**Background**

Installers end four-pair data cable in patch panels, outlet boxes and faceplates. They need an unshielded Cat5e keystone jack module: a socket for an RJ45 patch cord at the front, with the fixed cable arriving from behind in line with the plug. The cable is tied off at the panel.

**Goals**

- Cat5e at 100 MHz: near-end crosstalk loss at least 43 dB, return loss at least 20 dB.
- 750 matings; at least 1 N on each contact; plug inserted with 20 N at most and held against 50 N for one minute.
- 0.75 A per line; at most 20 milliohms per plug contact and 200 milliohms end to end.
- Wires ended with a standard 110 punch-down tool, then kept down and covered, yet still visible. The cover goes on and off by hand.
- Released from behind the panel without tools, with 30 N at most.

**Constraints**

- Panel: keystone opening 14.7 x 19.3 mm in plate of 1.5 to 1.6 mm; nose 14.5 x 16.0 mm, within 0.2 mm.
- Port: IEC 60603-7, 11.9 x 6.8 mm within 0.1 mm; eight contacts at 1.02 mm; latch slot 6.3 mm stepping to 4.06 mm; rear face of the plug catches 2.4 mm and plug stop 8.45 mm behind the face.
- Cable: solid copper, 22 to 26 AWG (0.64 to 0.40 mm); insulation 0.9 to 1.3 mm; jacket 5 to 6 mm.
- Overall at most 34 mm long, 24 mm high and 18.5 mm wide, so that neighbours fit side by side.
- Dry indoor use; plastics to UL 94 V-0.
- 2,000,000 a year, at a works cost of USD 0.60 or less.

## Design

**What the jack has to withstand**

Four loads shape it: a 50 N pull on the plug's latch, a 20 N push on the plug, the punch tool's blow on each wire, and a finger on the panel release. Crosstalk is the fifth demand. In a standard plug, pair 3-6 straddles pair 4-5, and that alone falls short of 43 dB. The jack must therefore cancel coupling as well as avoid adding it.

**Decisions**

1. **A circuit board carries the lines and cancels the crosstalk.** Springs running through as one strip to the wire forks would save the board, but their compensation would be fixed in the stamping tools. On a board it is copper, which can be trimmed by changing the artwork. That artwork is not in the model yet. Two layers and no components keep the cost down.

2. **The board stands across the plug axis.** Laid flat, it would hold the forks upright and the wires would enter from above. Forks bent rearward would take the punch's blow on their bends. Standing up, the board lets straight forks point at the cable. The depth adds up to 18.0 mm of housing, 11.1 mm of wire block and 1.2 mm of cap: 30.3 mm.

3. **Eight wires in two rows of four.** One row at the 3.2 mm spacing used within a pair would be 7 x 3.2 + 2.4 = 24.8 mm wide, against a limit of 18.5 mm. Two rows 13 mm apart fit a body 16.6 mm wide and leave the middle free for the cable and a colour label.

4. **The springs fold back and start preloaded.** Each runs forward from the board, turns behind the port's front wall and slopes back at 25 degrees into the plug's way. The strip is phosphor bronze, 0.4 mm thick. It is 0.6 mm wide where it bends most and 0.45 mm at the tip, which runs in a 0.6 mm comb slot. The slot's end lifts the free beam by 0.25 mm, so the lowest plug still meets a loaded spring. The estimate is 1.1 to 1.8 N across the plug tolerance, still to be tested. Gold goes only where the plug rubs, which serves both the 750 matings and the cost.

5. **A separate carrier holds the springs for soldering.** Pressing them into the housing would save a piece, but the housing's ABS would soften at solder heat. PBT with 30% glass stands it. At 1.02 mm pitch, 0.8 mm holes would leave 0.22 mm between them and no room for pads. Every second tail is therefore cranked down 1.4 mm into a second row.

6. **Wire forks are pressed into the board.** Soldering them would need a second pass beside finished joints. Each fork has a tail split by an eye, 1.15 mm wide for a 1.0 mm plated hole. Its gap is 0.32 mm, under the thinnest copper of 0.40 mm, so the tines spread 0.04 mm each on 26 AWG and 0.16 mm on 22 AWG and keep squeezing.

7. **The punch's blow ends in the housing.** It passes through the fork's shoulders into the board, which rests on ledges in the housing. The upper forks stand 0.5 mm from their ledge and the lower ones 1.2 mm, so the board hardly bends. Four crush ribs on the block, 0.03 mm proud of the board's nominal face, limit its play.

8. **The panel latch is part of the housing.** A separate metal spring would add a piece and an assembly step. The ABS arm is 10.2 mm wide, about 1 mm thick and 10.8 mm long, with its hook 8.9 mm from the root. Clearing the panel takes 0.8 mm at the hook, a root strain of 1.5 x 0.95 x 0.8 / 8.9² = 1.4%. With the hook only 4.9 mm from the root it would be 4.7%, beyond ABS's yield. A rib under the arm stops the tip after 1.2 mm. The jack can then rise only about 0.7 mm in the opening, so the 1.4 mm lug below stays hooked until the jack is tilted.

9. **The plug pulls on two solid catches.** Each is 1.12 x 1.3 mm in area and 2.4 mm deep along the pull. The pressure is 50 / (2 x 1.12 x 1.3) = 17 MPa over the full faces. The jack itself is held by body stops behind the panel; against the 20 N push, the hook and the lug hold it from the front.

10. **A clear cap holds the wires down.** Polycarbonate lets the installer check the colours. Eight ribs leave 1.3 mm for the insulation. The cable hole is 6.2 mm with a 4.6 mm side throat: stripped pairs pass sideways, the jacket does not.

**How each piece is made at two million a year**

- Housing: ABS V0, injection moulded in many cavities. ABS is chosen over polycarbonate for cost. Long faces have 0.5 degree draft, and the space under the latch is open to the front. Slides form the hook, lug and arm barbs.
- Carrier: PBT-GF30 V0, moulded; passages 0.03 mm tight on the springs.
- Wire block: PC V0, for toughness under the tool; moulded, with fork pockets open toward the board and wire slots toward the rear.
- Cap: clear PC V0, moulded in a polished tool; windows in the plate let the detents be cored without slides.
- Springs and forks: phosphor bronze from progressive dies, the springs then formed and gold plated, the forks tin plated.
- Board: FR4, 14.0 x 16.4 x 1.6 mm, drilled, plated, etched and routed in panels.
- Label: adhesive PET film, printed and die-cut on a roll.
- Bought parts: none; there are no screws or other catalogue parts.

**Order of assembly**

1. Stitch eight springs into the carrier from the front, up to their tabs.
2. Put the tails through the board and wave solder them, with the fork holes masked.
3. Press in eight forks from behind.
4. Slide this unit into the housing; the spring tips enter the comb. The carrier fits only above the housing's ledges, so the unit goes in one way only.
5. Push on the block until the housing's two side arms snap behind its catches.
6. Test continuity, insulation and crosstalk.
7. Stick on the label, push on the cap and pack.

**Check against the brief**

- Overall size: met; 30.3 x 21.5 x 16.6 mm, with hook and lug, against 34 x 24 x 18.5 mm.
- Panel: met as drawn; the nose is 14.5 x 16.0 mm at the panel and 14.36 x 15.86 mm at its face, only 0.06 mm inside the limit, so its tolerance there must run outward. There is 1.7 mm between hook and stops for the plate.
- Port: met as drawn, but with no margin at the mouth; it is 12.0 x 6.9 mm there, the upper limit, and about 11.85 x 6.75 mm at the plug stop. The mouth's moulding tolerance must therefore run inward only, and by 0.05 mm at most unless the draft is reduced. Pitch, latch slots, catches and stop are as given.
- Contact force: to be tested; estimated at 1.1 N for the lowest plug. The highest plug brings the springs to an estimated 610 MPa, which calls for spring-temper strip.
- Insertion force: to be tested. With friction of 0.3 the springs take about 8 x 1.8 x tan(25° + 17°) = 13 N; the plug's latch adds to that.
- Plug retention and 750 matings: to be tested.
- Current and resistance: to be tested. A spring is about 25 mm long and 0.2 mm² in section; at 0.14 ohm mm²/m that is about 18 milliohms of the 200, before the plug contact, copper and fork.
- Crosstalk and return loss: to be tested. The board's copper is not drawn in this model; it must be laid out and its coupling worked out before samples are made, and its compensation will probably need trimming.
- Wire range: to be tested. Insulation of 1.3 mm must squeeze into a slot of about 0.82 mm, so 22 AWG will punch hard and may need a wider slot. Fit of the 110 tool: to be tested. Jacket: met; at most 6 mm in a 6.2 mm hole.
- Wires covered and visible: met; the cap's clear plate spans both rows. Cap force by hand: to be tested.
- Release without tools: to be tested. With ABS at 2300 MPa, pressing 6 mm from the root takes 6 x 2300 x 0.73 x 0.8 / (6² x (3 x 8.9 - 6)) = 11 N, and 4.5 mm from it 18 N; within about 3 mm it passes 30 N. The weak spot is strain: about 1.8% at the root when pressed at 6 mm and 2.3% at 4.5 mm, close to ABS's yield. Pressed on until the rib stops the tip, these become about 2.2% and 2.7%, at or past yield, so the arm must be thinned along its whole length before repeated release from behind is tested.
- V-0: to be tested; the four mouldings' grades must hold it at their thinnest walls, and the label's PET film must pass too. Dry indoor use: met; the contacts are plated with gold or tin, and no seal is needed.
- Cost and yearly volume: not costed; prices and tool capacity must be worked out against USD 0.60 and 2,000,000 a year. The ABS housing with its own latch, selective gold, bare two-layer board and pressed forks serve it.

One open point and one trade-off remain. The side arms' barbs slope by about 14 degrees so that they drop in before the seam shuts, which means a hard pull on the block could spread them. The pull they hold must be worked out, and their slope reduced if taking off the cap could exceed it. The jack has no strain relief of its own and relies on the cable being tied to the panel.

design.py (build123d, millimetres) builds the pieces and their assembly, and ends with product, the parts list, where each made piece names the folder of its shop programs. Its other words: bodies: what moves as one, the first standing still; joins: how the copies of a body hold; joints: a tree, each at 0 in the pose drawn; holds_by: the pair that keeps a setting, or hand, or load; flexible: thin and springy; followers: pushed along until they touch; order: each copy with the way it comes from, and how far; show: about six seconds of the product at work; stands: false if it is held, hung or bolted down; mounted: what a wall, door or bench holds; comes_out: pulls right out; part_of: the larger machine; limbs: a latch, tab or flap that bends as part of its piece; yearly: how many are made in a year; spec: the ratings, loads, sizes and flows of such a product; tools: tool points with their payload.

FILE: design.py
"""Unshielded Cat5e RJ45 keystone jack with 180 degree cable entry.

In each piece x runs across, y up and z rearward along the plug's axis; only the cap faces the other way.
"""
from math import asin, cos, degrees, radians, sin, tan

from build123d import *

DRAFT, WALL, PLAY, FIT, EASE = 0.5, 1.0, 0.05, 0.2, 0.3
NIP = 0.03  # by which a piece is drawn into what it grips

# Housing: depths count from the face, heights from the middle of the body
BODY_W, BODY_H, BODY_R, SEAM = 16.6, 20.0, 1.0, 18.0
NOSE_W, NOSE_H, NOSE_R, NOSE_Y = 14.5, 16.0, 0.4, -0.8  # keystone face
PANEL_FRONT, PANEL_BACK = 8.1, 9.8  # keystone plate of 1.5 to 1.6
OPENING, PANEL_GRIP = 19.3, 0.2  # keystone opening 14.7 x 19.3, whose edge keeps the latch bent
SHOULDER, SHOULDER_R, CHEEK_AT, CHEEK_R, HEEL = 13.8, 5.0, 13.5, 3.0, 0.4
CHEEK = [(PANEL_BACK, 6.3), (PANEL_BACK, 4.0), (CHEEK_AT, 1.6), (CHEEK_AT, -3.6), (PANEL_BACK, -7.8)]
LATCH_W, LATCH_TIP, LATCH_RISE, TIP_T, ROOT_T = 10.2, 6.2, 0.5, 0.5, 0.95
HOOK_H, HOOK_LAND, HOOK_R = 0.6, 0.6, 0.15
LATCH_GAP, LATCH_ROOT, LATCH_R, ROOT_GAP = 0.5, 17.0, 0.3, 0.5  # slits and root of the latch
STOP_W, STOP_AT, LATCH_TRAVEL = 1.2, 5.6, 1.2  # a rib under the latch ends its travel before the lug can lift off
LUG_W, LUG_H, LUG_TIP, LUG_LAND = 11.4, 1.4, 4.6, 0.8
ARM_H, ARM_END = 8.3, 20.7
ARM_ROOT, BARB, BARB_AT, BARB_LAND, BARB_LEAD, WEDGE = 14.6, 0.4, 19.7, 0.3, 0.7, 0.1

# Port: RJ45 jack to IEC 60603-7
PORT_W, PORT_H, PORT_Y, PORT_DEPTH = 11.9, 6.8, -1.5, 8.45
KEY_W, CATCH_W, KEY_STEP, KEY_D, CATCH_DEPTH, NOSE_ROOM = 6.3, 4.06, 1.5, 2.8, 2.4, 1.8
PITCH = 1.02
PIN_X = [(4.5 - pin) * PITCH for pin in range(1, 9)]

# Inside of the housing
CEILING, SPRING_ROOM, RAIL_W, LEDGE_T, LAP = 6.2, 8.6, 1.35, 1.1, 0.4
COMB_T, COMB_SLOT, COMB_TOP, TOOTH_T, TOOTH_POINT = 1.2, 0.6, 1.1, 0.5, 0.3
BAY_W, BAY_H, BAY_Y, BAY_AT, BOARD_AT, SEAT = 14.2, 16.6, -0.5, 16.2, 17.0, 0.8

# Springs and their carrier: each presses with 1.1 N on the lowest plug at its catch, and 1.8 N (610 MPa) on the highest pushed home
STRIP_T, STRIP_W, LEG_W, TAPER, BEND_R = 0.4, 0.45, 0.6, 0.3, 1.2
LEG_Y, FOLD_AT, FOLD_H, BEAM_L, BEAM_SLOPE, NARROW_L = 5.1, 3.5, 2.7, 7.0, 25, 6.0
PRELOAD = 0.25  # the springs are drawn free; the comb lifts them by this
CRANK_AT, CRANK, TAB_W, TAB_L = 9.4, 1.4, 1.0, 0.6
CARRIER_AT, CARRIER_L, RUNNER_W, RUNNER_L, FOOT_H = 14.5, 2.0, 1.2, 4.0, 2.4

# Board, and blades for solid wire of 22 to 26 AWG, on which each tine presses with 12 to 3 N and springs back
BOARD_T, BOARD_R, PIN_HOLE, BLADE_HOLE, PIN_OUT, TAIL_OUT = 1.6, 0.5, 0.8, 1.0, 0.6, 0.5
BLADE_T, BLADE_W, BLADE_TIP, BLADE_L = 0.4, 2.4, 1.6, 8.8
FORK_GAP, FORK_L, MOUTH_W, MOUTH_L = 0.32, 7.0, 1.2, 1.0
TAIL_W, TAIL_TIP, NECK_W, NECK_L = 1.15, 0.6, 0.8, 0.2  # press-fit pin for a plated hole of 1.0 to IEC 60352-5
EYE_AT, EYE_W, EYE_L, EYE_LAND, EYE_R = 1.0, 0.45, 1.9, 0.4, 0.08

# IDC block for a 110 punch-down tool: depths count from the seam
BASE_T, ROW_Y, ROW_T, TOWER_TOP = 2.6, 6.5, 4.4, 11.1
SLOT_X = [-5.8, -2.6, 2.6, 5.8]
SLOT_W, SLOT_FLOOR, LEAD_W, LEAD_L = 0.9, 6.5, 2.2, 1.0
GROOVE_W, GROOVE_D, ANVIL_H, PAD_W = 1.4, 0.8, 0.5, 2.6
DIMPLE_R, DIMPLE_D, DIMPLE_AT, RAMP = 1.8, 0.35, 7.0, 7
POCKET_W, POCKET_T, POCKET_MOUTH, POCKET_L = 2.6, 0.52, 1.2, 9.6
RECESS_W, RECESS_D, CORING_W, CORING_H, CORING_L = 11.4, 1.4, 1.2, 2.2, 8.0
CRUSH_W, CRUSH_L, CRUSH_X = 0.4, 2.0, 4.2
LABEL_W, LABEL_H, LABEL_T, LABEL_R = 13.6, 7.8, 0.1, 0.5

# Cap: lengths count from the tower tops
CAP_W, CAP_H, CAP_T, CAP_R, CAP_EDGE = 16.0, 19.8, 1.2, 0.6, 0.5
SKIRT_L, SLIT_W, NOTCH_W, NOTCH_L, INNER_W, WINDOW_W, WINDOW_H = 5.3, 0.6, 1.8, 1.0, 15.2, 2.6, 1.5
CABLE_D, EYE_D, EYE_X, THROAT, FLARE_AT, ENTRY = 6.2, 3.4, 3.5, 4.6, 5.0, 5.8
RIB_W, RIB_H, WIRE_D, WIRE_WAY = 1.1, 0.6, 1.3, 13.2  # room for the insulation of 22 AWG

NOSE_TOP = NOSE_Y + NOSE_H / 2
TIP_LOW, ROOT_LOW, HOOK_FOOT = BODY_H / 2 - TIP_T, BODY_H / 2 - ROOT_T, BODY_H / 2 + LATCH_RISE
LUG_FOOT = HOOK_FOOT - OPENING - PANEL_GRIP
HOOK_TOP, LUG_LOW = HOOK_FOOT + HOOK_H, LUG_FOOT - LUG_H
PORT_TOP, PORT_LOW = PORT_Y + PORT_H / 2, PORT_Y - PORT_H / 2
FLOOR, LEDGE = PORT_LOW - KEY_D, PORT_TOP + LEDGE_T
BOARD_END = BOARD_AT + BOARD_T
TAIL_END, BOARD_ROOM = BOARD_END + PIN_OUT, BOARD_END - SEAM + FIT
ROW_IN, ROW_OUT = ROW_Y - ROW_T / 2, ROW_Y + ROW_T / 2
DIMPLE_Y = ROW_OUT - DIMPLE_D + DIMPLE_R
COLUMNS = [(x, 0) for x in SLOT_X]
SLOTS = [(x, y) for y in (ROW_Y, -ROW_Y) for x in SLOT_X]
TAILS = [(x, LEG_Y - CRANK * (n % 2)) for n, x in enumerate(PIN_X)]
EYE_LANDS = [-EYE_AT - EYE_LAND / 2, -EYE_AT + EYE_LAND / 2]
SLOPE = tan(radians(DRAFT))
SIDE = Plane.ZY  # sketches in (depth, height)
ON, UNDER = (Align.CENTER, Align.MIN), (Align.CENTER, Align.MAX)


def rearward(depth):
    return Plane.XY.offset(depth)


def forward(depth):
    return Plane((0, 0, depth), x_dir=(-1, 0, 0), z_dir=(0, 0, -1))


def both_sides(half):
    """The corners of an outline that is symmetric about its y axis."""
    return half + [(-x, y) for x, y in half[::-1]]


def comb_floor(depth):
    """The height at which the comb holds the springs' beams."""
    slope = radians(BEAM_SLOPE)
    return LEG_Y - FOLD_H - (depth - FOLD_AT) * tan(slope) - STRIP_T / 2 / cos(slope) + PRELOAD


def port():
    """The room for the plug's body, and the stepped slot for its latch."""
    with BuildPart() as room:
        with BuildSketch(), Locations((0, PORT_Y)):
            Rectangle(PORT_W + 2 * PLAY, PORT_H + 2 * PLAY)
        extrude(amount=PORT_DEPTH, taper=DRAFT)
        with BuildSketch(), Locations((0, PORT_LOW)):
            Rectangle(KEY_W, 2 * KEY_STEP)
            Rectangle(CATCH_W, KEY_D, align=UNDER)
        extrude(amount=CATCH_DEPTH)
    return room.part


def board_bay():
    """Room for the tails and the board, and behind the side arms, whose walls are thinned to spring."""
    with BuildPart() as bay:
        with BuildSketch(forward(BAY_AT)), GridLocations(BAY_W - RAIL_W, 0, 2, 1):
            Rectangle(RAIL_W, ARM_H + 2 * WALL)
        extrude(amount=BAY_AT - ARM_ROOT, taper=DRAFT)
        with BuildSketch(rearward(BAY_AT)), Locations((0, FLOOR)):
            Rectangle(BAY_W, BAY_Y + BAY_H / 2 - SEAT - FLOOR, align=ON)
        extrude(amount=BOARD_AT - BAY_AT)
        with BuildSketch(rearward(BOARD_AT)), Locations((0, BAY_Y)):
            Rectangle(BAY_W, BAY_H)
        extrude(amount=SEAM - BOARD_AT)
    return bay.part


def panel_latch():
    """The arm on top: it rises to press on the edge of the panel's opening, and its hook stands in front of that edge."""
    top, root = BODY_H / 2, (LATCH_ROOT, ROOT_LOW)
    with BuildPart() as latch:
        with BuildSketch(SIDE) as side:
            Polygon((SEAM, top), (LATCH_ROOT, top), (PANEL_FRONT, HOOK_FOOT), (PANEL_FRONT, HOOK_TOP), (PANEL_FRONT - HOOK_LAND, HOOK_TOP),
                    (LATCH_TIP, top), (LATCH_TIP, TIP_LOW), root, (LATCH_ROOT, NOSE_TOP), (SEAM, NOSE_TOP), align=None)
            fillet(side.vertices().sort_by_distance(root)[0], LATCH_R)
            fillet(side.vertices().group_by(Axis.Y)[-1], HOOK_R)
        extrude(amount=LATCH_W / 2 + LATCH_GAP, both=True)
        with BuildSketch(Plane.XZ) as plan:
            Polygon(*both_sides([(LATCH_W / 2 - LATCH_ROOT * SLOPE, 0), (LATCH_W / 2, LATCH_ROOT), (LATCH_W, LATCH_ROOT), (LATCH_W, SEAM)]), align=None)
            fillet(plan.vertices().sort_by_distance((0, LATCH_ROOT))[:2], LATCH_GAP - PLAY)
        extrude(amount=BODY_H, both=True, mode=Mode.INTERSECT)
    return latch.part


def make_housing():
    top = BODY_H / 2
    with BuildPart() as housing:
        # body, with a round shoulder, a panel stop at each corner, and a heel that is eased for tilting in
        with BuildSketch(SIDE) as side:
            Polygon((SEAM, top), (SHOULDER, top), *CHEEK, (PANEL_BACK, HEEL - top), (PANEL_BACK + HEEL, -top), (SEAM, -top), align=None)
            fillet(side.vertices().sort_by_distance((SHOULDER, top))[0], SHOULDER_R)
            fillet(side.vertices().filter_by_position(Axis.X, CHEEK_AT - PLAY, CHEEK_AT + PLAY), CHEEK_R)
        extrude(amount=BODY_W / 2, both=True)
        with BuildSketch(Plane.XZ), Locations((0, SEAM)):
            Trapezoid(BODY_W, SEAM, 90 - DRAFT, rotation=180, align=ON)
        extrude(amount=BODY_H, both=True, mode=Mode.INTERSECT)
        corners = housing.edges().filter_by(lambda e: abs(e.center().X) > NOSE_W / 2 and abs(e.center().Y) > NOSE_H / 2)
        fillet(corners.filter_by_position(Axis.Z, CHEEK_AT, SEAM), BODY_R)

        # nose, panel latch with its stop rib, and lug with a seat for the opening's lower edge
        with BuildSketch(forward(LATCH_ROOT)), Locations((0, NOSE_TOP)):
            Rectangle(LATCH_W + 2 * LATCH_GAP, top, align=ON)
        extrude(amount=LATCH_ROOT, taper=-DRAFT, mode=Mode.SUBTRACT)
        with BuildSketch(forward(BAY_AT)), Locations((0, NOSE_Y)):
            grow = 2 * (BAY_AT - PANEL_FRONT) * SLOPE
            RectangleRounded(NOSE_W + grow, NOSE_H + grow, NOSE_R)
        extrude(amount=BAY_AT, taper=DRAFT)
        add(panel_latch())
        with BuildSketch(SIDE):
            Polygon((LATCH_ROOT, NOSE_TOP - LAP), (LATCH_ROOT, ROOT_LOW - ROOT_GAP), (CHEEK_AT, NOSE_TOP), align=None)
        extrude(amount=LATCH_W / 2 + 2 * LATCH_GAP, both=True)
        for depth, height in ((STOP_AT, TIP_LOW - LATCH_TRAVEL), (LATCH_ROOT, ROOT_LOW - ROOT_GAP)):
            with BuildSketch(rearward(depth)), Locations((0, height)):
                Rectangle(STOP_W + 2 * (depth - STOP_AT) * SLOPE, height - NOSE_TOP + LAP, align=UNDER)
        loft()
        with BuildSketch(SIDE):
            Polygon((PANEL_FRONT + LUG_LAND, FLOOR), (LUG_TIP, FLOOR), (PANEL_FRONT - LUG_LAND, LUG_LOW), (PANEL_FRONT, LUG_LOW),
                    (PANEL_FRONT, LUG_FOOT), (PANEL_FRONT + LUG_LAND, LUG_FOOT), align=None)
        extrude(amount=LUG_W / 2, both=True)

        # port: two rails and two ledges guide the plug, and the front wall catches its latch
        with BuildSketch(forward(BAY_AT)), Locations((0, FLOOR)):
            Rectangle(PORT_W, CEILING - FLOOR, align=ON)
        extrude(amount=BAY_AT - CATCH_DEPTH, taper=DRAFT, mode=Mode.SUBTRACT)
        with BuildSketch(rearward(CATCH_DEPTH)):
            with Locations((0, PORT_LOW + LAP)), GridLocations(KEY_W + RAIL_W, 0, 2, 1):
                Rectangle(RAIL_W, PORT_LOW - FLOOR + 2 * LAP, align=UNDER)
            with Locations((0, LEDGE)), GridLocations(SPRING_ROOM + 2 * WALL, 0, 2, 1):
                Rectangle(2 * WALL, LEDGE_T + LAP, align=UNDER)
        extrude(amount=BAY_AT - CATCH_DEPTH, taper=DRAFT)
        add(port(), mode=Mode.SUBTRACT)

        # comb: it stops the plug and preloads the beams, which its pointed teeth and flared cheeks lead in and keep apart
        with BuildSketch(SIDE):
            low, back = PORT_LOW + NOSE_ROOM, PORT_DEPTH + COMB_T
            Polygon((PORT_DEPTH, low), (back, low), (back, comb_floor(back)), (PORT_DEPTH, comb_floor(PORT_DEPTH)), align=None)
        extrude(amount=PORT_W / 2, both=True)
        with BuildSketch(rearward(PORT_DEPTH)), Locations((0, PORT_Y)):
            Rectangle(PORT_W, PORT_H / 2, align=ON)
            cheek = PIN_X[0] + COMB_SLOT / 2
            Polygon(*both_sides([(cheek, 0), (cheek, PORT_H / 2 - WALL), (SPRING_ROOM / 2, PORT_H / 2)]), align=None, mode=Mode.SUBTRACT)
        extrude(amount=COMB_T)
        with BuildSketch(rearward(PORT_DEPTH)), Locations((0, PORT_Y)), GridLocations(PITCH, 0, len(PIN_X) - 1, 1):
            half, height = (PITCH - COMB_SLOT) / 2, COMB_TOP - PORT_Y
            Polygon(*both_sides([(half, 0), (half, height - TOOTH_POINT), (half / 2, height)]), align=None)
        extrude(amount=TOOTH_T)

        # seat for the board, and side arms whose barbs hold the block over it
        add(board_bay(), mode=Mode.SUBTRACT)
        with BuildSketch(Plane.XZ):
            inner, outer, groove, catch = BAY_W / 2, BODY_W / 2, BAY_W / 2 + BARB, BARB_AT - WEDGE
            Polygon((inner, SEAM), (outer, SEAM), (outer, ARM_END), (outer - WALL, ARM_END), (inner, BARB_AT + BARB_LAND), (inner, BARB_AT),
                    (groove, catch), (groove, catch - FIT), (inner, catch - FIT - BARB_LEAD), align=None)
            mirror(about=Plane.YZ)
        extrude(amount=ARM_H / 2, both=True)
    return housing.part


def contact_path(crank):
    """Corners of a spring's centre line, (depth, height), from tail to tip."""
    knee, slope = LEG_Y - FOLD_H, radians(BEAM_SLOPE)
    step = [(CRANK_AT + crank, LEG_Y - crank), (CRANK_AT, LEG_Y)] if crank else []
    return [(TAIL_END, LEG_Y - crank), *step, (FOLD_AT, LEG_Y), (FOLD_AT, knee), (FOLD_AT + BEAM_L * cos(slope), knee - BEAM_L * sin(slope))]


def make_contact(crank=0):
    """Wide where it bends most, narrow at the tail and where it enters the plug; a tab seats it on the carrier."""
    tail, *_, tip = contact_path(crank)
    with BuildPart() as contact:
        with BuildLine(SIDE):
            FilletPolyline(*contact_path(crank), radius=BEND_R + STRIP_T / 2)
        with BuildSketch(rearward(TAIL_END)), Locations((0, LEG_Y - crank)):
            Rectangle(LEG_W, STRIP_T)
        sweep()
        with BuildSketch(forward(CARRIER_AT)), Locations((0, LEG_Y - crank)):
            Rectangle(TAB_W, STRIP_T)
        extrude(amount=TAB_L)
        for (depth, height), slope, length in ((tail, 0, TAIL_END - CARRIER_AT - CARRIER_L), (tip, BEAM_SLOPE, NARROW_L)):
            with BuildSketch(Location((0, height, depth), (slope - 90, 0, 0))):
                Polygon((STRIP_W / 2, -FIT), (LEG_W / 2, -FIT), (LEG_W / 2, length), (STRIP_W / 2, length - TAPER), align=None)
                mirror(about=Plane.YZ)
            extrude(amount=STRIP_T, both=True, mode=Mode.SUBTRACT)
    return contact.part


def make_cranked_contact():
    return make_contact(CRANK)


def passages():
    """Two rows of passages, tight on the springs' width, each with a lead-in at the front."""
    with BuildPart() as room:
        with BuildSketch(), Locations(TAILS):
            Rectangle(LEG_W - NIP, STRIP_T)
        extrude(amount=CARRIER_L)
        with BuildSketch(), Locations(TAILS):
            Rectangle(LEG_W - NIP + FIT, STRIP_T + FIT)
        extrude(amount=FIT / 2, taper=45)
    return room.part


def make_carrier():
    """A bar into which the springs are stitched. Two runners lead it along the housing's ledges, and two feet stand on the board."""
    width = PORT_W - 2 * PLAY
    with BuildPart() as carrier:
        with BuildSketch(forward(CARRIER_L)), Locations((0, LEDGE)):
            Rectangle(width, CEILING - PLAY - LEDGE, align=ON)
        extrude(amount=CARRIER_L + RUNNER_L, taper=DRAFT)
        chamfer(carrier.edges().group_by(Axis.Z)[0], EASE)
        with BuildSketch(forward(0)):
            Rectangle(width - 2 * RUNNER_W, BODY_H)
        extrude(amount=RUNNER_L, taper=-DRAFT, mode=Mode.SUBTRACT)
        with BuildSketch(rearward(CARRIER_L)), Locations((0, LEDGE)), GridLocations(width - RUNNER_W, 0, 2, 1):
            Rectangle(RUNNER_W, FOOT_H, align=ON)
        extrude(amount=BOARD_AT - CARRIER_AT - CARRIER_L)
        add(passages(), mode=Mode.SUBTRACT)
    return carrier.part


def board_outline():
    with BuildSketch() as outline, Locations((0, BAY_Y)):
        RectangleRounded(BAY_W - FIT, BAY_H - FIT, BOARD_R)
    return outline.sketch


def make_board():
    with BuildPart() as board:
        extrude(board_outline(), amount=BOARD_T)
        with Locations(TAILS):
            Hole(PIN_HOLE / 2)
        with Locations(SLOTS):
            Hole(BLADE_HOLE / 2)
    return board.part


def blade_corners():
    """The flat blade: its shoulders lie on the x axis, its tines taper, and the corners of its V-shaped mouth cut the insulation."""
    tail = [(TAIL_TIP / 2, -BOARD_T - TAIL_OUT), *[(TAIL_W / 2, y) for y in EYE_LANDS], (NECK_W / 2, -NECK_L), (NECK_W / 2, 0)]
    return both_sides([*tail, (BLADE_W / 2, 0), (BLADE_W / 2, BLADE_L - FORK_L),
                       (BLADE_TIP / 2, BLADE_L), (MOUTH_W / 2, BLADE_L), (FORK_GAP / 2, BLADE_L - MOUTH_L)])


def eye_corners():
    """The eye in the blade's tail, pointed at both ends."""
    right, left = [(EYE_W / 2, y) for y in EYE_LANDS], [(-EYE_W / 2, y) for y in EYE_LANDS[::-1]]
    return [(0, -EYE_AT - EYE_L / 2), *right, (0, -EYE_AT + EYE_L / 2), *left]


def make_blade():
    """Its tail is a press-fit pin, drawn free: the board's plated hole squeezes the two legs round its eye."""
    with BuildPart() as blade:
        with BuildSketch(Plane.XZ):
            Polygon(*blade_corners(), align=None)
            with Locations((0, BLADE_L - FORK_L / 2)):
                SlotOverall(FORK_L, FORK_GAP, rotation=90, mode=Mode.SUBTRACT)
        extrude(amount=BLADE_T / 2, both=True)
        with BuildSketch(Plane.XZ) as eye:
            Polygon(*eye_corners(), align=None)
            fillet(eye.vertices(), EYE_R)
        extrude(amount=BLADE_T / 2, both=True, mode=Mode.SUBTRACT)
    return blade.part


def block_pockets():
    """What is cored from the board's side: pockets that lead the blades in and hold them at the wire, the middle towers, and room for tails and board."""
    with BuildPart() as pockets:
        with BuildSketch(Plane.YZ), GridLocations(2 * ROW_Y, 0, 2, 1):
            tip = POCKET_T / 2 - (POCKET_L - SLOT_FLOOR) * SLOPE
            Polygon(*both_sides([(POCKET_MOUTH / 2, 0), (POCKET_T / 2, SLOT_FLOOR), (tip, POCKET_L)]), align=None)
        extrude(amount=BODY_W / 2, both=True)
        with BuildSketch(), Locations(COLUMNS):
            Rectangle(POCKET_W, BODY_H)
        extrude(amount=POCKET_L, taper=DRAFT, mode=Mode.INTERSECT)
        with BuildSketch(), GridLocations(0, 2 * ROW_Y, 1, 2):
            Rectangle(CORING_W, CORING_H)
        extrude(amount=CORING_L, taper=DRAFT)
        with BuildSketch():
            Rectangle(RECESS_W, 2 * ROW_Y)
        extrude(amount=RECESS_D)
        with BuildSketch(), Locations((0, BAY_Y)):
            Rectangle(BAY_W, BAY_H)
        extrude(amount=BOARD_ROOM)
    return pockets.part

def make_block():
    with BuildPart() as block:
        # base, with a seat and a catch for each of the housing's arms; the barbs drop in behind the catches before the seam shuts
        with BuildSketch():
            RectangleRounded(BODY_W, BODY_H, BODY_R)
        extrude(amount=BASE_T)
        seat, catch = BAY_W / 2 - PLAY, BARB_AT - SEAM - PLAY
        with BuildSketch(), GridLocations(seat + BODY_W / 2, 0, 2, 1):
            Rectangle(BODY_W / 2 - seat, ARM_H + FIT)
        extrude(amount=BASE_T, mode=Mode.SUBTRACT)
        with BuildSketch(Plane.XZ):
            Polygon((seat, BOARD_ROOM), (seat + BARB, BOARD_ROOM + BARB_LEAD), (seat + BARB, catch - WEDGE), (seat, catch), align=None)
            mirror(about=Plane.YZ)
        extrude(amount=(ARM_H + FIT) / 2, both=True)

        # two rows of towers, grooved at each wire slot; outside each slot stands an anvil for the tool's cutter
        with BuildSketch(rearward(BASE_T)):
            with GridLocations(0, 2 * ROW_Y, 1, 2):
                Rectangle(BODY_W, ROW_T)
            with Locations(SLOTS), GridLocations(0, ROW_T, 1, 2):
                Rectangle(GROOVE_W, 2 * GROOVE_D, mode=Mode.SUBTRACT)
        extrude(amount=TOWER_TOP - BASE_T, taper=DRAFT)
        for places, width, top in ((COLUMNS, GROOVE_W + FIT, SLOT_FLOOR), ([(0, 0)], PAD_W, TOWER_TOP - SKIRT_L - FIT)):
            with BuildSketch(rearward(BASE_T)), Locations(places), GridLocations(0, 2 * ROW_OUT + ANVIL_H - WALL, 1, 2):
                Rectangle(width, ANVIL_H + WALL)
            extrude(amount=top - BASE_T, taper=DRAFT)

        # the slots narrow to pinch the insulation
        with BuildSketch(Plane.XZ), Locations(COLUMNS):
            Polygon(*both_sides([(SLOT_W / 2 - PLAY, SLOT_FLOOR), (SLOT_W / 2, TOWER_TOP - LEAD_L), (LEAD_W / 2, TOWER_TOP)]), align=None)
        extrude(amount=BODY_H / 2, both=True, mode=Mode.SUBTRACT)

        # a lead-in and a dimple for the cap's detent on each middle tower
        with Locations((0, 0, TOWER_TOP)), PolarLocations(DIMPLE_Y, 2, 90):
            Cylinder(DIMPLE_R, 2 * (TOWER_TOP - DIMPLE_AT), rotation=(0, -RAMP, 0), mode=Mode.SUBTRACT)
        with Locations((0, 0, DIMPLE_AT)), GridLocations(0, 2 * DIMPLE_Y, 1, 2):
            Sphere(DIMPLE_R, mode=Mode.SUBTRACT)
        add(block_pockets(), mode=Mode.SUBTRACT)

        with BuildSketch(forward(BOARD_ROOM)), Locations((0, BAY_Y)), GridLocations(2 * CRUSH_X, BAY_H - SEAT, 2, 2):
            Rectangle(CRUSH_L, CRUSH_W)
        extrude(amount=FIT + NIP, taper=30)
    return block.part


def make_label():
    with BuildPart() as label:
        with BuildSketch():
            RectangleRounded(LABEL_W, LABEL_H, LABEL_R)
        extrude(amount=LABEL_T)
    return label.part


def cable_way():
    """The cap's cable hole, drawn out on one side. The cap goes on the cable before it is wired: end on, or sideways over the stripped pairs."""
    lean = (CABLE_D - EYE_D) / 2 / EYE_X
    flank = [(x - d / 2 * lean, d / 2 * cos(asin(lean))) for x, d in ((0, CABLE_D), (-EYE_X, EYE_D))]
    slot = [(0, THROAT / 2), (FLARE_AT, THROAT / 2), (CAP_W / 2, ENTRY / 2)]
    with BuildSketch() as way:
        Circle(CABLE_D / 2)
        with Locations((-EYE_X, 0)):
            Circle(EYE_D / 2)
        for half in (flank, slot[::-1]):
            Polygon(*half, *[(x, -y) for x, y in half[::-1]], align=None)
    return way.sketch


def cap_windows():
    """Two windows in the cap's plate, through which its detents are cored."""
    with BuildPart() as windows:
        with BuildSketch(rearward(-CAP_T)), GridLocations(0, 2 * (ROW_OUT + 3 * PLAY) - WINDOW_H, 1, 2):
            Rectangle(WINDOW_W, WINDOW_H)
        extrude(amount=CAP_T + TOWER_TOP - DIMPLE_AT, taper=DRAFT)
    return windows.part


def detents():
    with BuildPart() as domes:
        with Locations((0, 0, TOWER_TOP - DIMPLE_AT)), GridLocations(0, 2 * (DIMPLE_Y - NIP), 1, 2):
            Sphere(DIMPLE_R)
        Box(CAP_W, 2 * ROW_OUT + LAP, 2 * SKIRT_L, mode=Mode.INTERSECT)
    return domes.part


def make_cap():
    """The plate lies below z = 0, and skirts and ribs rise from it."""
    wire_top = TOWER_TOP - SLOT_FLOOR - WIRE_D
    grip = ROW_IN + (TOWER_TOP - BASE_T) * SLOPE + NIP
    with BuildPart() as cap:
        with BuildSketch() as plate:
            RectangleRounded(CAP_W, CAP_H, CAP_R)
            add(cable_way(), mode=Mode.SUBTRACT)
            fillet(plate.vertices().group_by(Axis.X)[-1].sort_by_distance((0, 0))[:2], CAP_R)
        extrude(amount=-CAP_T)
        fillet(cap.edges().group_by(Axis.Z)[0], CAP_EDGE)

        # a skirt outside each row, notched round the anvils and slit into fingers; the middle ones spring, and carry a domed detent each
        with BuildSketch():
            RectangleRounded(CAP_W, CAP_H, CAP_R)
            Rectangle(CAP_W, 2 * (ROW_OUT + PLAY), mode=Mode.SUBTRACT)
        extrude(amount=SKIRT_L, taper=DRAFT)
        with BuildSketch(Plane.XZ), Locations(COLUMNS):
            half = [(SLIT_W / 2 - wire_top * SLOPE, 0), (SLIT_W / 2, wire_top), (NOTCH_W / 2, SKIRT_L - NOTCH_L), (NOTCH_W / 2, SKIRT_L)]
            Polygon(*both_sides(half), align=None)
        extrude(amount=CAP_H / 2, both=True, mode=Mode.SUBTRACT)
        add(cap_windows(), mode=Mode.SUBTRACT)
        add(detents())

        # a wall inside each row, with a lead-in for the towers; it arches over all four wires, whichever way they come
        with BuildSketch():
            Rectangle(INNER_W, 2 * grip)
            Rectangle(INNER_W, THROAT, mode=Mode.SUBTRACT)
            add(plate.sketch, mode=Mode.INTERSECT)
        extrude(amount=SKIRT_L, taper=DRAFT)
        with BuildSketch(rearward(wire_top)):
            Rectangle(WIRE_WAY, 2 * ROW_Y)
        extrude(amount=SKIRT_L, mode=Mode.SUBTRACT)
        chamfer(cap.edges().filter_by(Axis.X).filter_by(lambda e: e.center().Z > WALL and abs(abs(e.center().Y) - grip) < 2 * PLAY), EASE)

        # eight ribs run in the towers' inner grooves and keep the wires down
        with BuildSketch(), Locations(COLUMNS), GridLocations(0, 2 * grip, 1, 2):
            Rectangle(RIB_W, 2 * RIB_H)
        extrude(amount=wire_top, taper=DRAFT)
    return cap.part


def at(depth, x=0, y=0):
    """A place on the jack, which lies with its lug down and the cap toward -y."""
    return Location((x, -depth, y - LUG_LOW), (90, 0, 0))


if __name__ == "__main__":
    contact, cranked_contact, blade = make_contact(), make_cranked_contact(), make_blade()
    assembly = Compound(children=[
        at(0) * make_housing(),  # Housing-1
        at(CARRIER_AT) * make_carrier(),  # Contact carrier-1
        *[at(0, x) * contact for x in PIN_X[0::2]],  # Spring contact
        *[at(0, x) * cranked_contact for x in PIN_X[1::2]],  # Cranked spring contact
        at(BOARD_AT) * make_board(),  # Board-1
        *[at(BOARD_END, x, y) * blade for x, y in SLOTS],  # IDC blade
        at(SEAM) * make_block(),  # IDC block-1
        at(SEAM + BASE_T) * make_label(),  # Label-1
        at(SEAM + TOWER_TOP) * Rot(0, 180, 0) * make_cap(),  # Cap-1
    ])

FRONT, REAR = [0, 1, 0], [0, -1, 0]
CAP_PULL, FINGER_LIFT = 10, 5
contacts = [f"{kind} contact-{n}" for n in range(1, 5) for kind in ("Spring", "Cranked spring")]
blades = [f"IDC blade-{n}" for n in range(1, 9)]
fingers = {"upper finger": 1, "lower finger": -1}
latch_end = LATCH_ROOT - LATCH_R
latch_press = round(degrees(asin(LATCH_TRAVEL / (latch_end - LATCH_TIP))), 1)

product = {
    "name": "Cat5e UTP RJ45 keystone jack, 180 degree",
    "yearly": 2000000,
    "pieces": {
        "Housing": {"folder": "housing", "material": "ABS V0", "finish": "white plastic"},
        "Contact carrier": {"folder": "carrier", "material": "PBT-GF30 V0", "finish": "black plastic"},
        # C5210 in spring temper, with gold only where the plug rubs and tin on the tails
        "Spring contact": {"folder": "contact", "material": "phosphor bronze", "finish": "gold", "flexible": True},
        "Cranked spring contact": {"folder": "cranked_contact", "material": "phosphor bronze", "finish": "gold", "flexible": True},
        "Board": {"folder": "board", "material": "FR4", "finish": "green plastic"},  # green solder mask
        "IDC blade": {"folder": "blade", "material": "phosphor bronze", "finish": "tin"},
        "IDC block": {"folder": "block", "material": "PC V0", "finish": "white plastic"},
        "Label": {"folder": "label", "material": "PET", "finish": "white plastic"},
        "Cap": {"folder": "cap", "material": "PC V0", "finish": "clear"},
    },
    "bodies": {"jack": ["Housing-1"], "cap": ["Cap-1"]},
    "joins": [
        *[[contact, "Contact carrier-1", "press"] for contact in contacts],
        *[[contact, "Board-1", "solder"] for contact in contacts],
        *[[blade, "Board-1", "press"] for blade in blades],
        ["IDC block-1", "Housing-1", "snap"],
        ["Label-1", "IDC block-1", "glue"],
    ],
    "joints": [{"name": "cap", "type": "slide", "on": "jack", "moves": "cap", "at": at(SEAM + TOWER_TOP).position, "axis": REAR,
                "range": [0, CAP_PULL], "comes_out": True, "holds_by": ["Cap-1", "IDC block-1"]}],
    "limbs": [
        # each bends along its length, not about its root alone, and the latch ends on the rib under it
        {"name": "latch", "of": "Housing-1", "at": at(latch_end, y=ROOT_LOW + ROOT_T / 2).position, "axis": [-1, 0, 0], "range": [0, latch_press],
         "box": [[-LATCH_W / 2 - PLAY, ROOT_LOW - FIT, 0], [LATCH_W / 2 + PLAY, BODY_H, latch_end]]},
        *[{"name": name, "of": "Cap-1", "at": at(SEAM + TOWER_TOP - PLAY, y=side * ROW_OUT).position, "axis": [side, 0, 0], "range": [0, FINGER_LIFT],
           "box": [[SLOT_X[1], min(side * ROW_Y, side * CAP_H), PLAY], [SLOT_X[2], max(side * ROW_Y, side * CAP_H), SKIRT_L + PLAY]]}
          for name, side in fingers.items()],
    ],
    "followers": [{"joint": name, "between": ["Cap-1", "IDC block-1"], "toward": -1} for name in fingers],
    "order": [
        {"group": "insert", "steps": [
            {"put": ["Contact carrier-1"]},
            {"put": contacts, "from": FRONT, "travel": 10},  # stitched in from the strip
            {"put": ["Board-1"], "from": REAR, "travel": 6},  # wave soldered while its back is still bare, with the blades' holes masked
            {"put": blades, "from": REAR, "travel": 6},
        ]},
        {"put": ["Housing-1"]},
        {"put": ["@insert"], "from": REAR, "travel": 22},
        {"put": ["IDC block-1"], "from": REAR, "travel": 14},
        {"put": ["Label-1"], "from": REAR, "travel": 12},
        {"put": ["Cap-1"], "from": REAR, "travel": CAP_PULL},
    ],
    "show": [{"move": {"cap": CAP_PULL}, "seconds": 2}, {"move": {"cap": 0}, "seconds": 2},
             {"move": {"latch": latch_press}, "seconds": 1}, {"move": {"latch": 0}, "seconds": 1}],
    "stands": False, "mounted": ["Housing-1"], "part_of": "patch panel",
    "spec": {
        "size": [round(SEAM + TOWER_TOP + CAP_T, 1), round(HOOK_TOP - LUG_LOW, 1), BODY_W],
        "mates": [["Housing-1", "keystone jack"], ["Housing-1", "RJ45 jack"]],
        # it first tilts off its lug, and wiring the new jack takes a punch tool
        "swap": {"pull": REAR, "grip": "Housing-1", "release": "latch", "tools": False},
        "amps": {"Spring contact-1": 0.75, "Cranked spring contact-1": 0.75, "IDC blade-1": 0.75},
        "loads": [{"on": "Housing-1", "newtons": 50, "way": FRONT, "at": at(CATCH_DEPTH, (KEY_W + CATCH_W) / 4, FLOOR + KEY_STEP / 2).position}],
    },
}
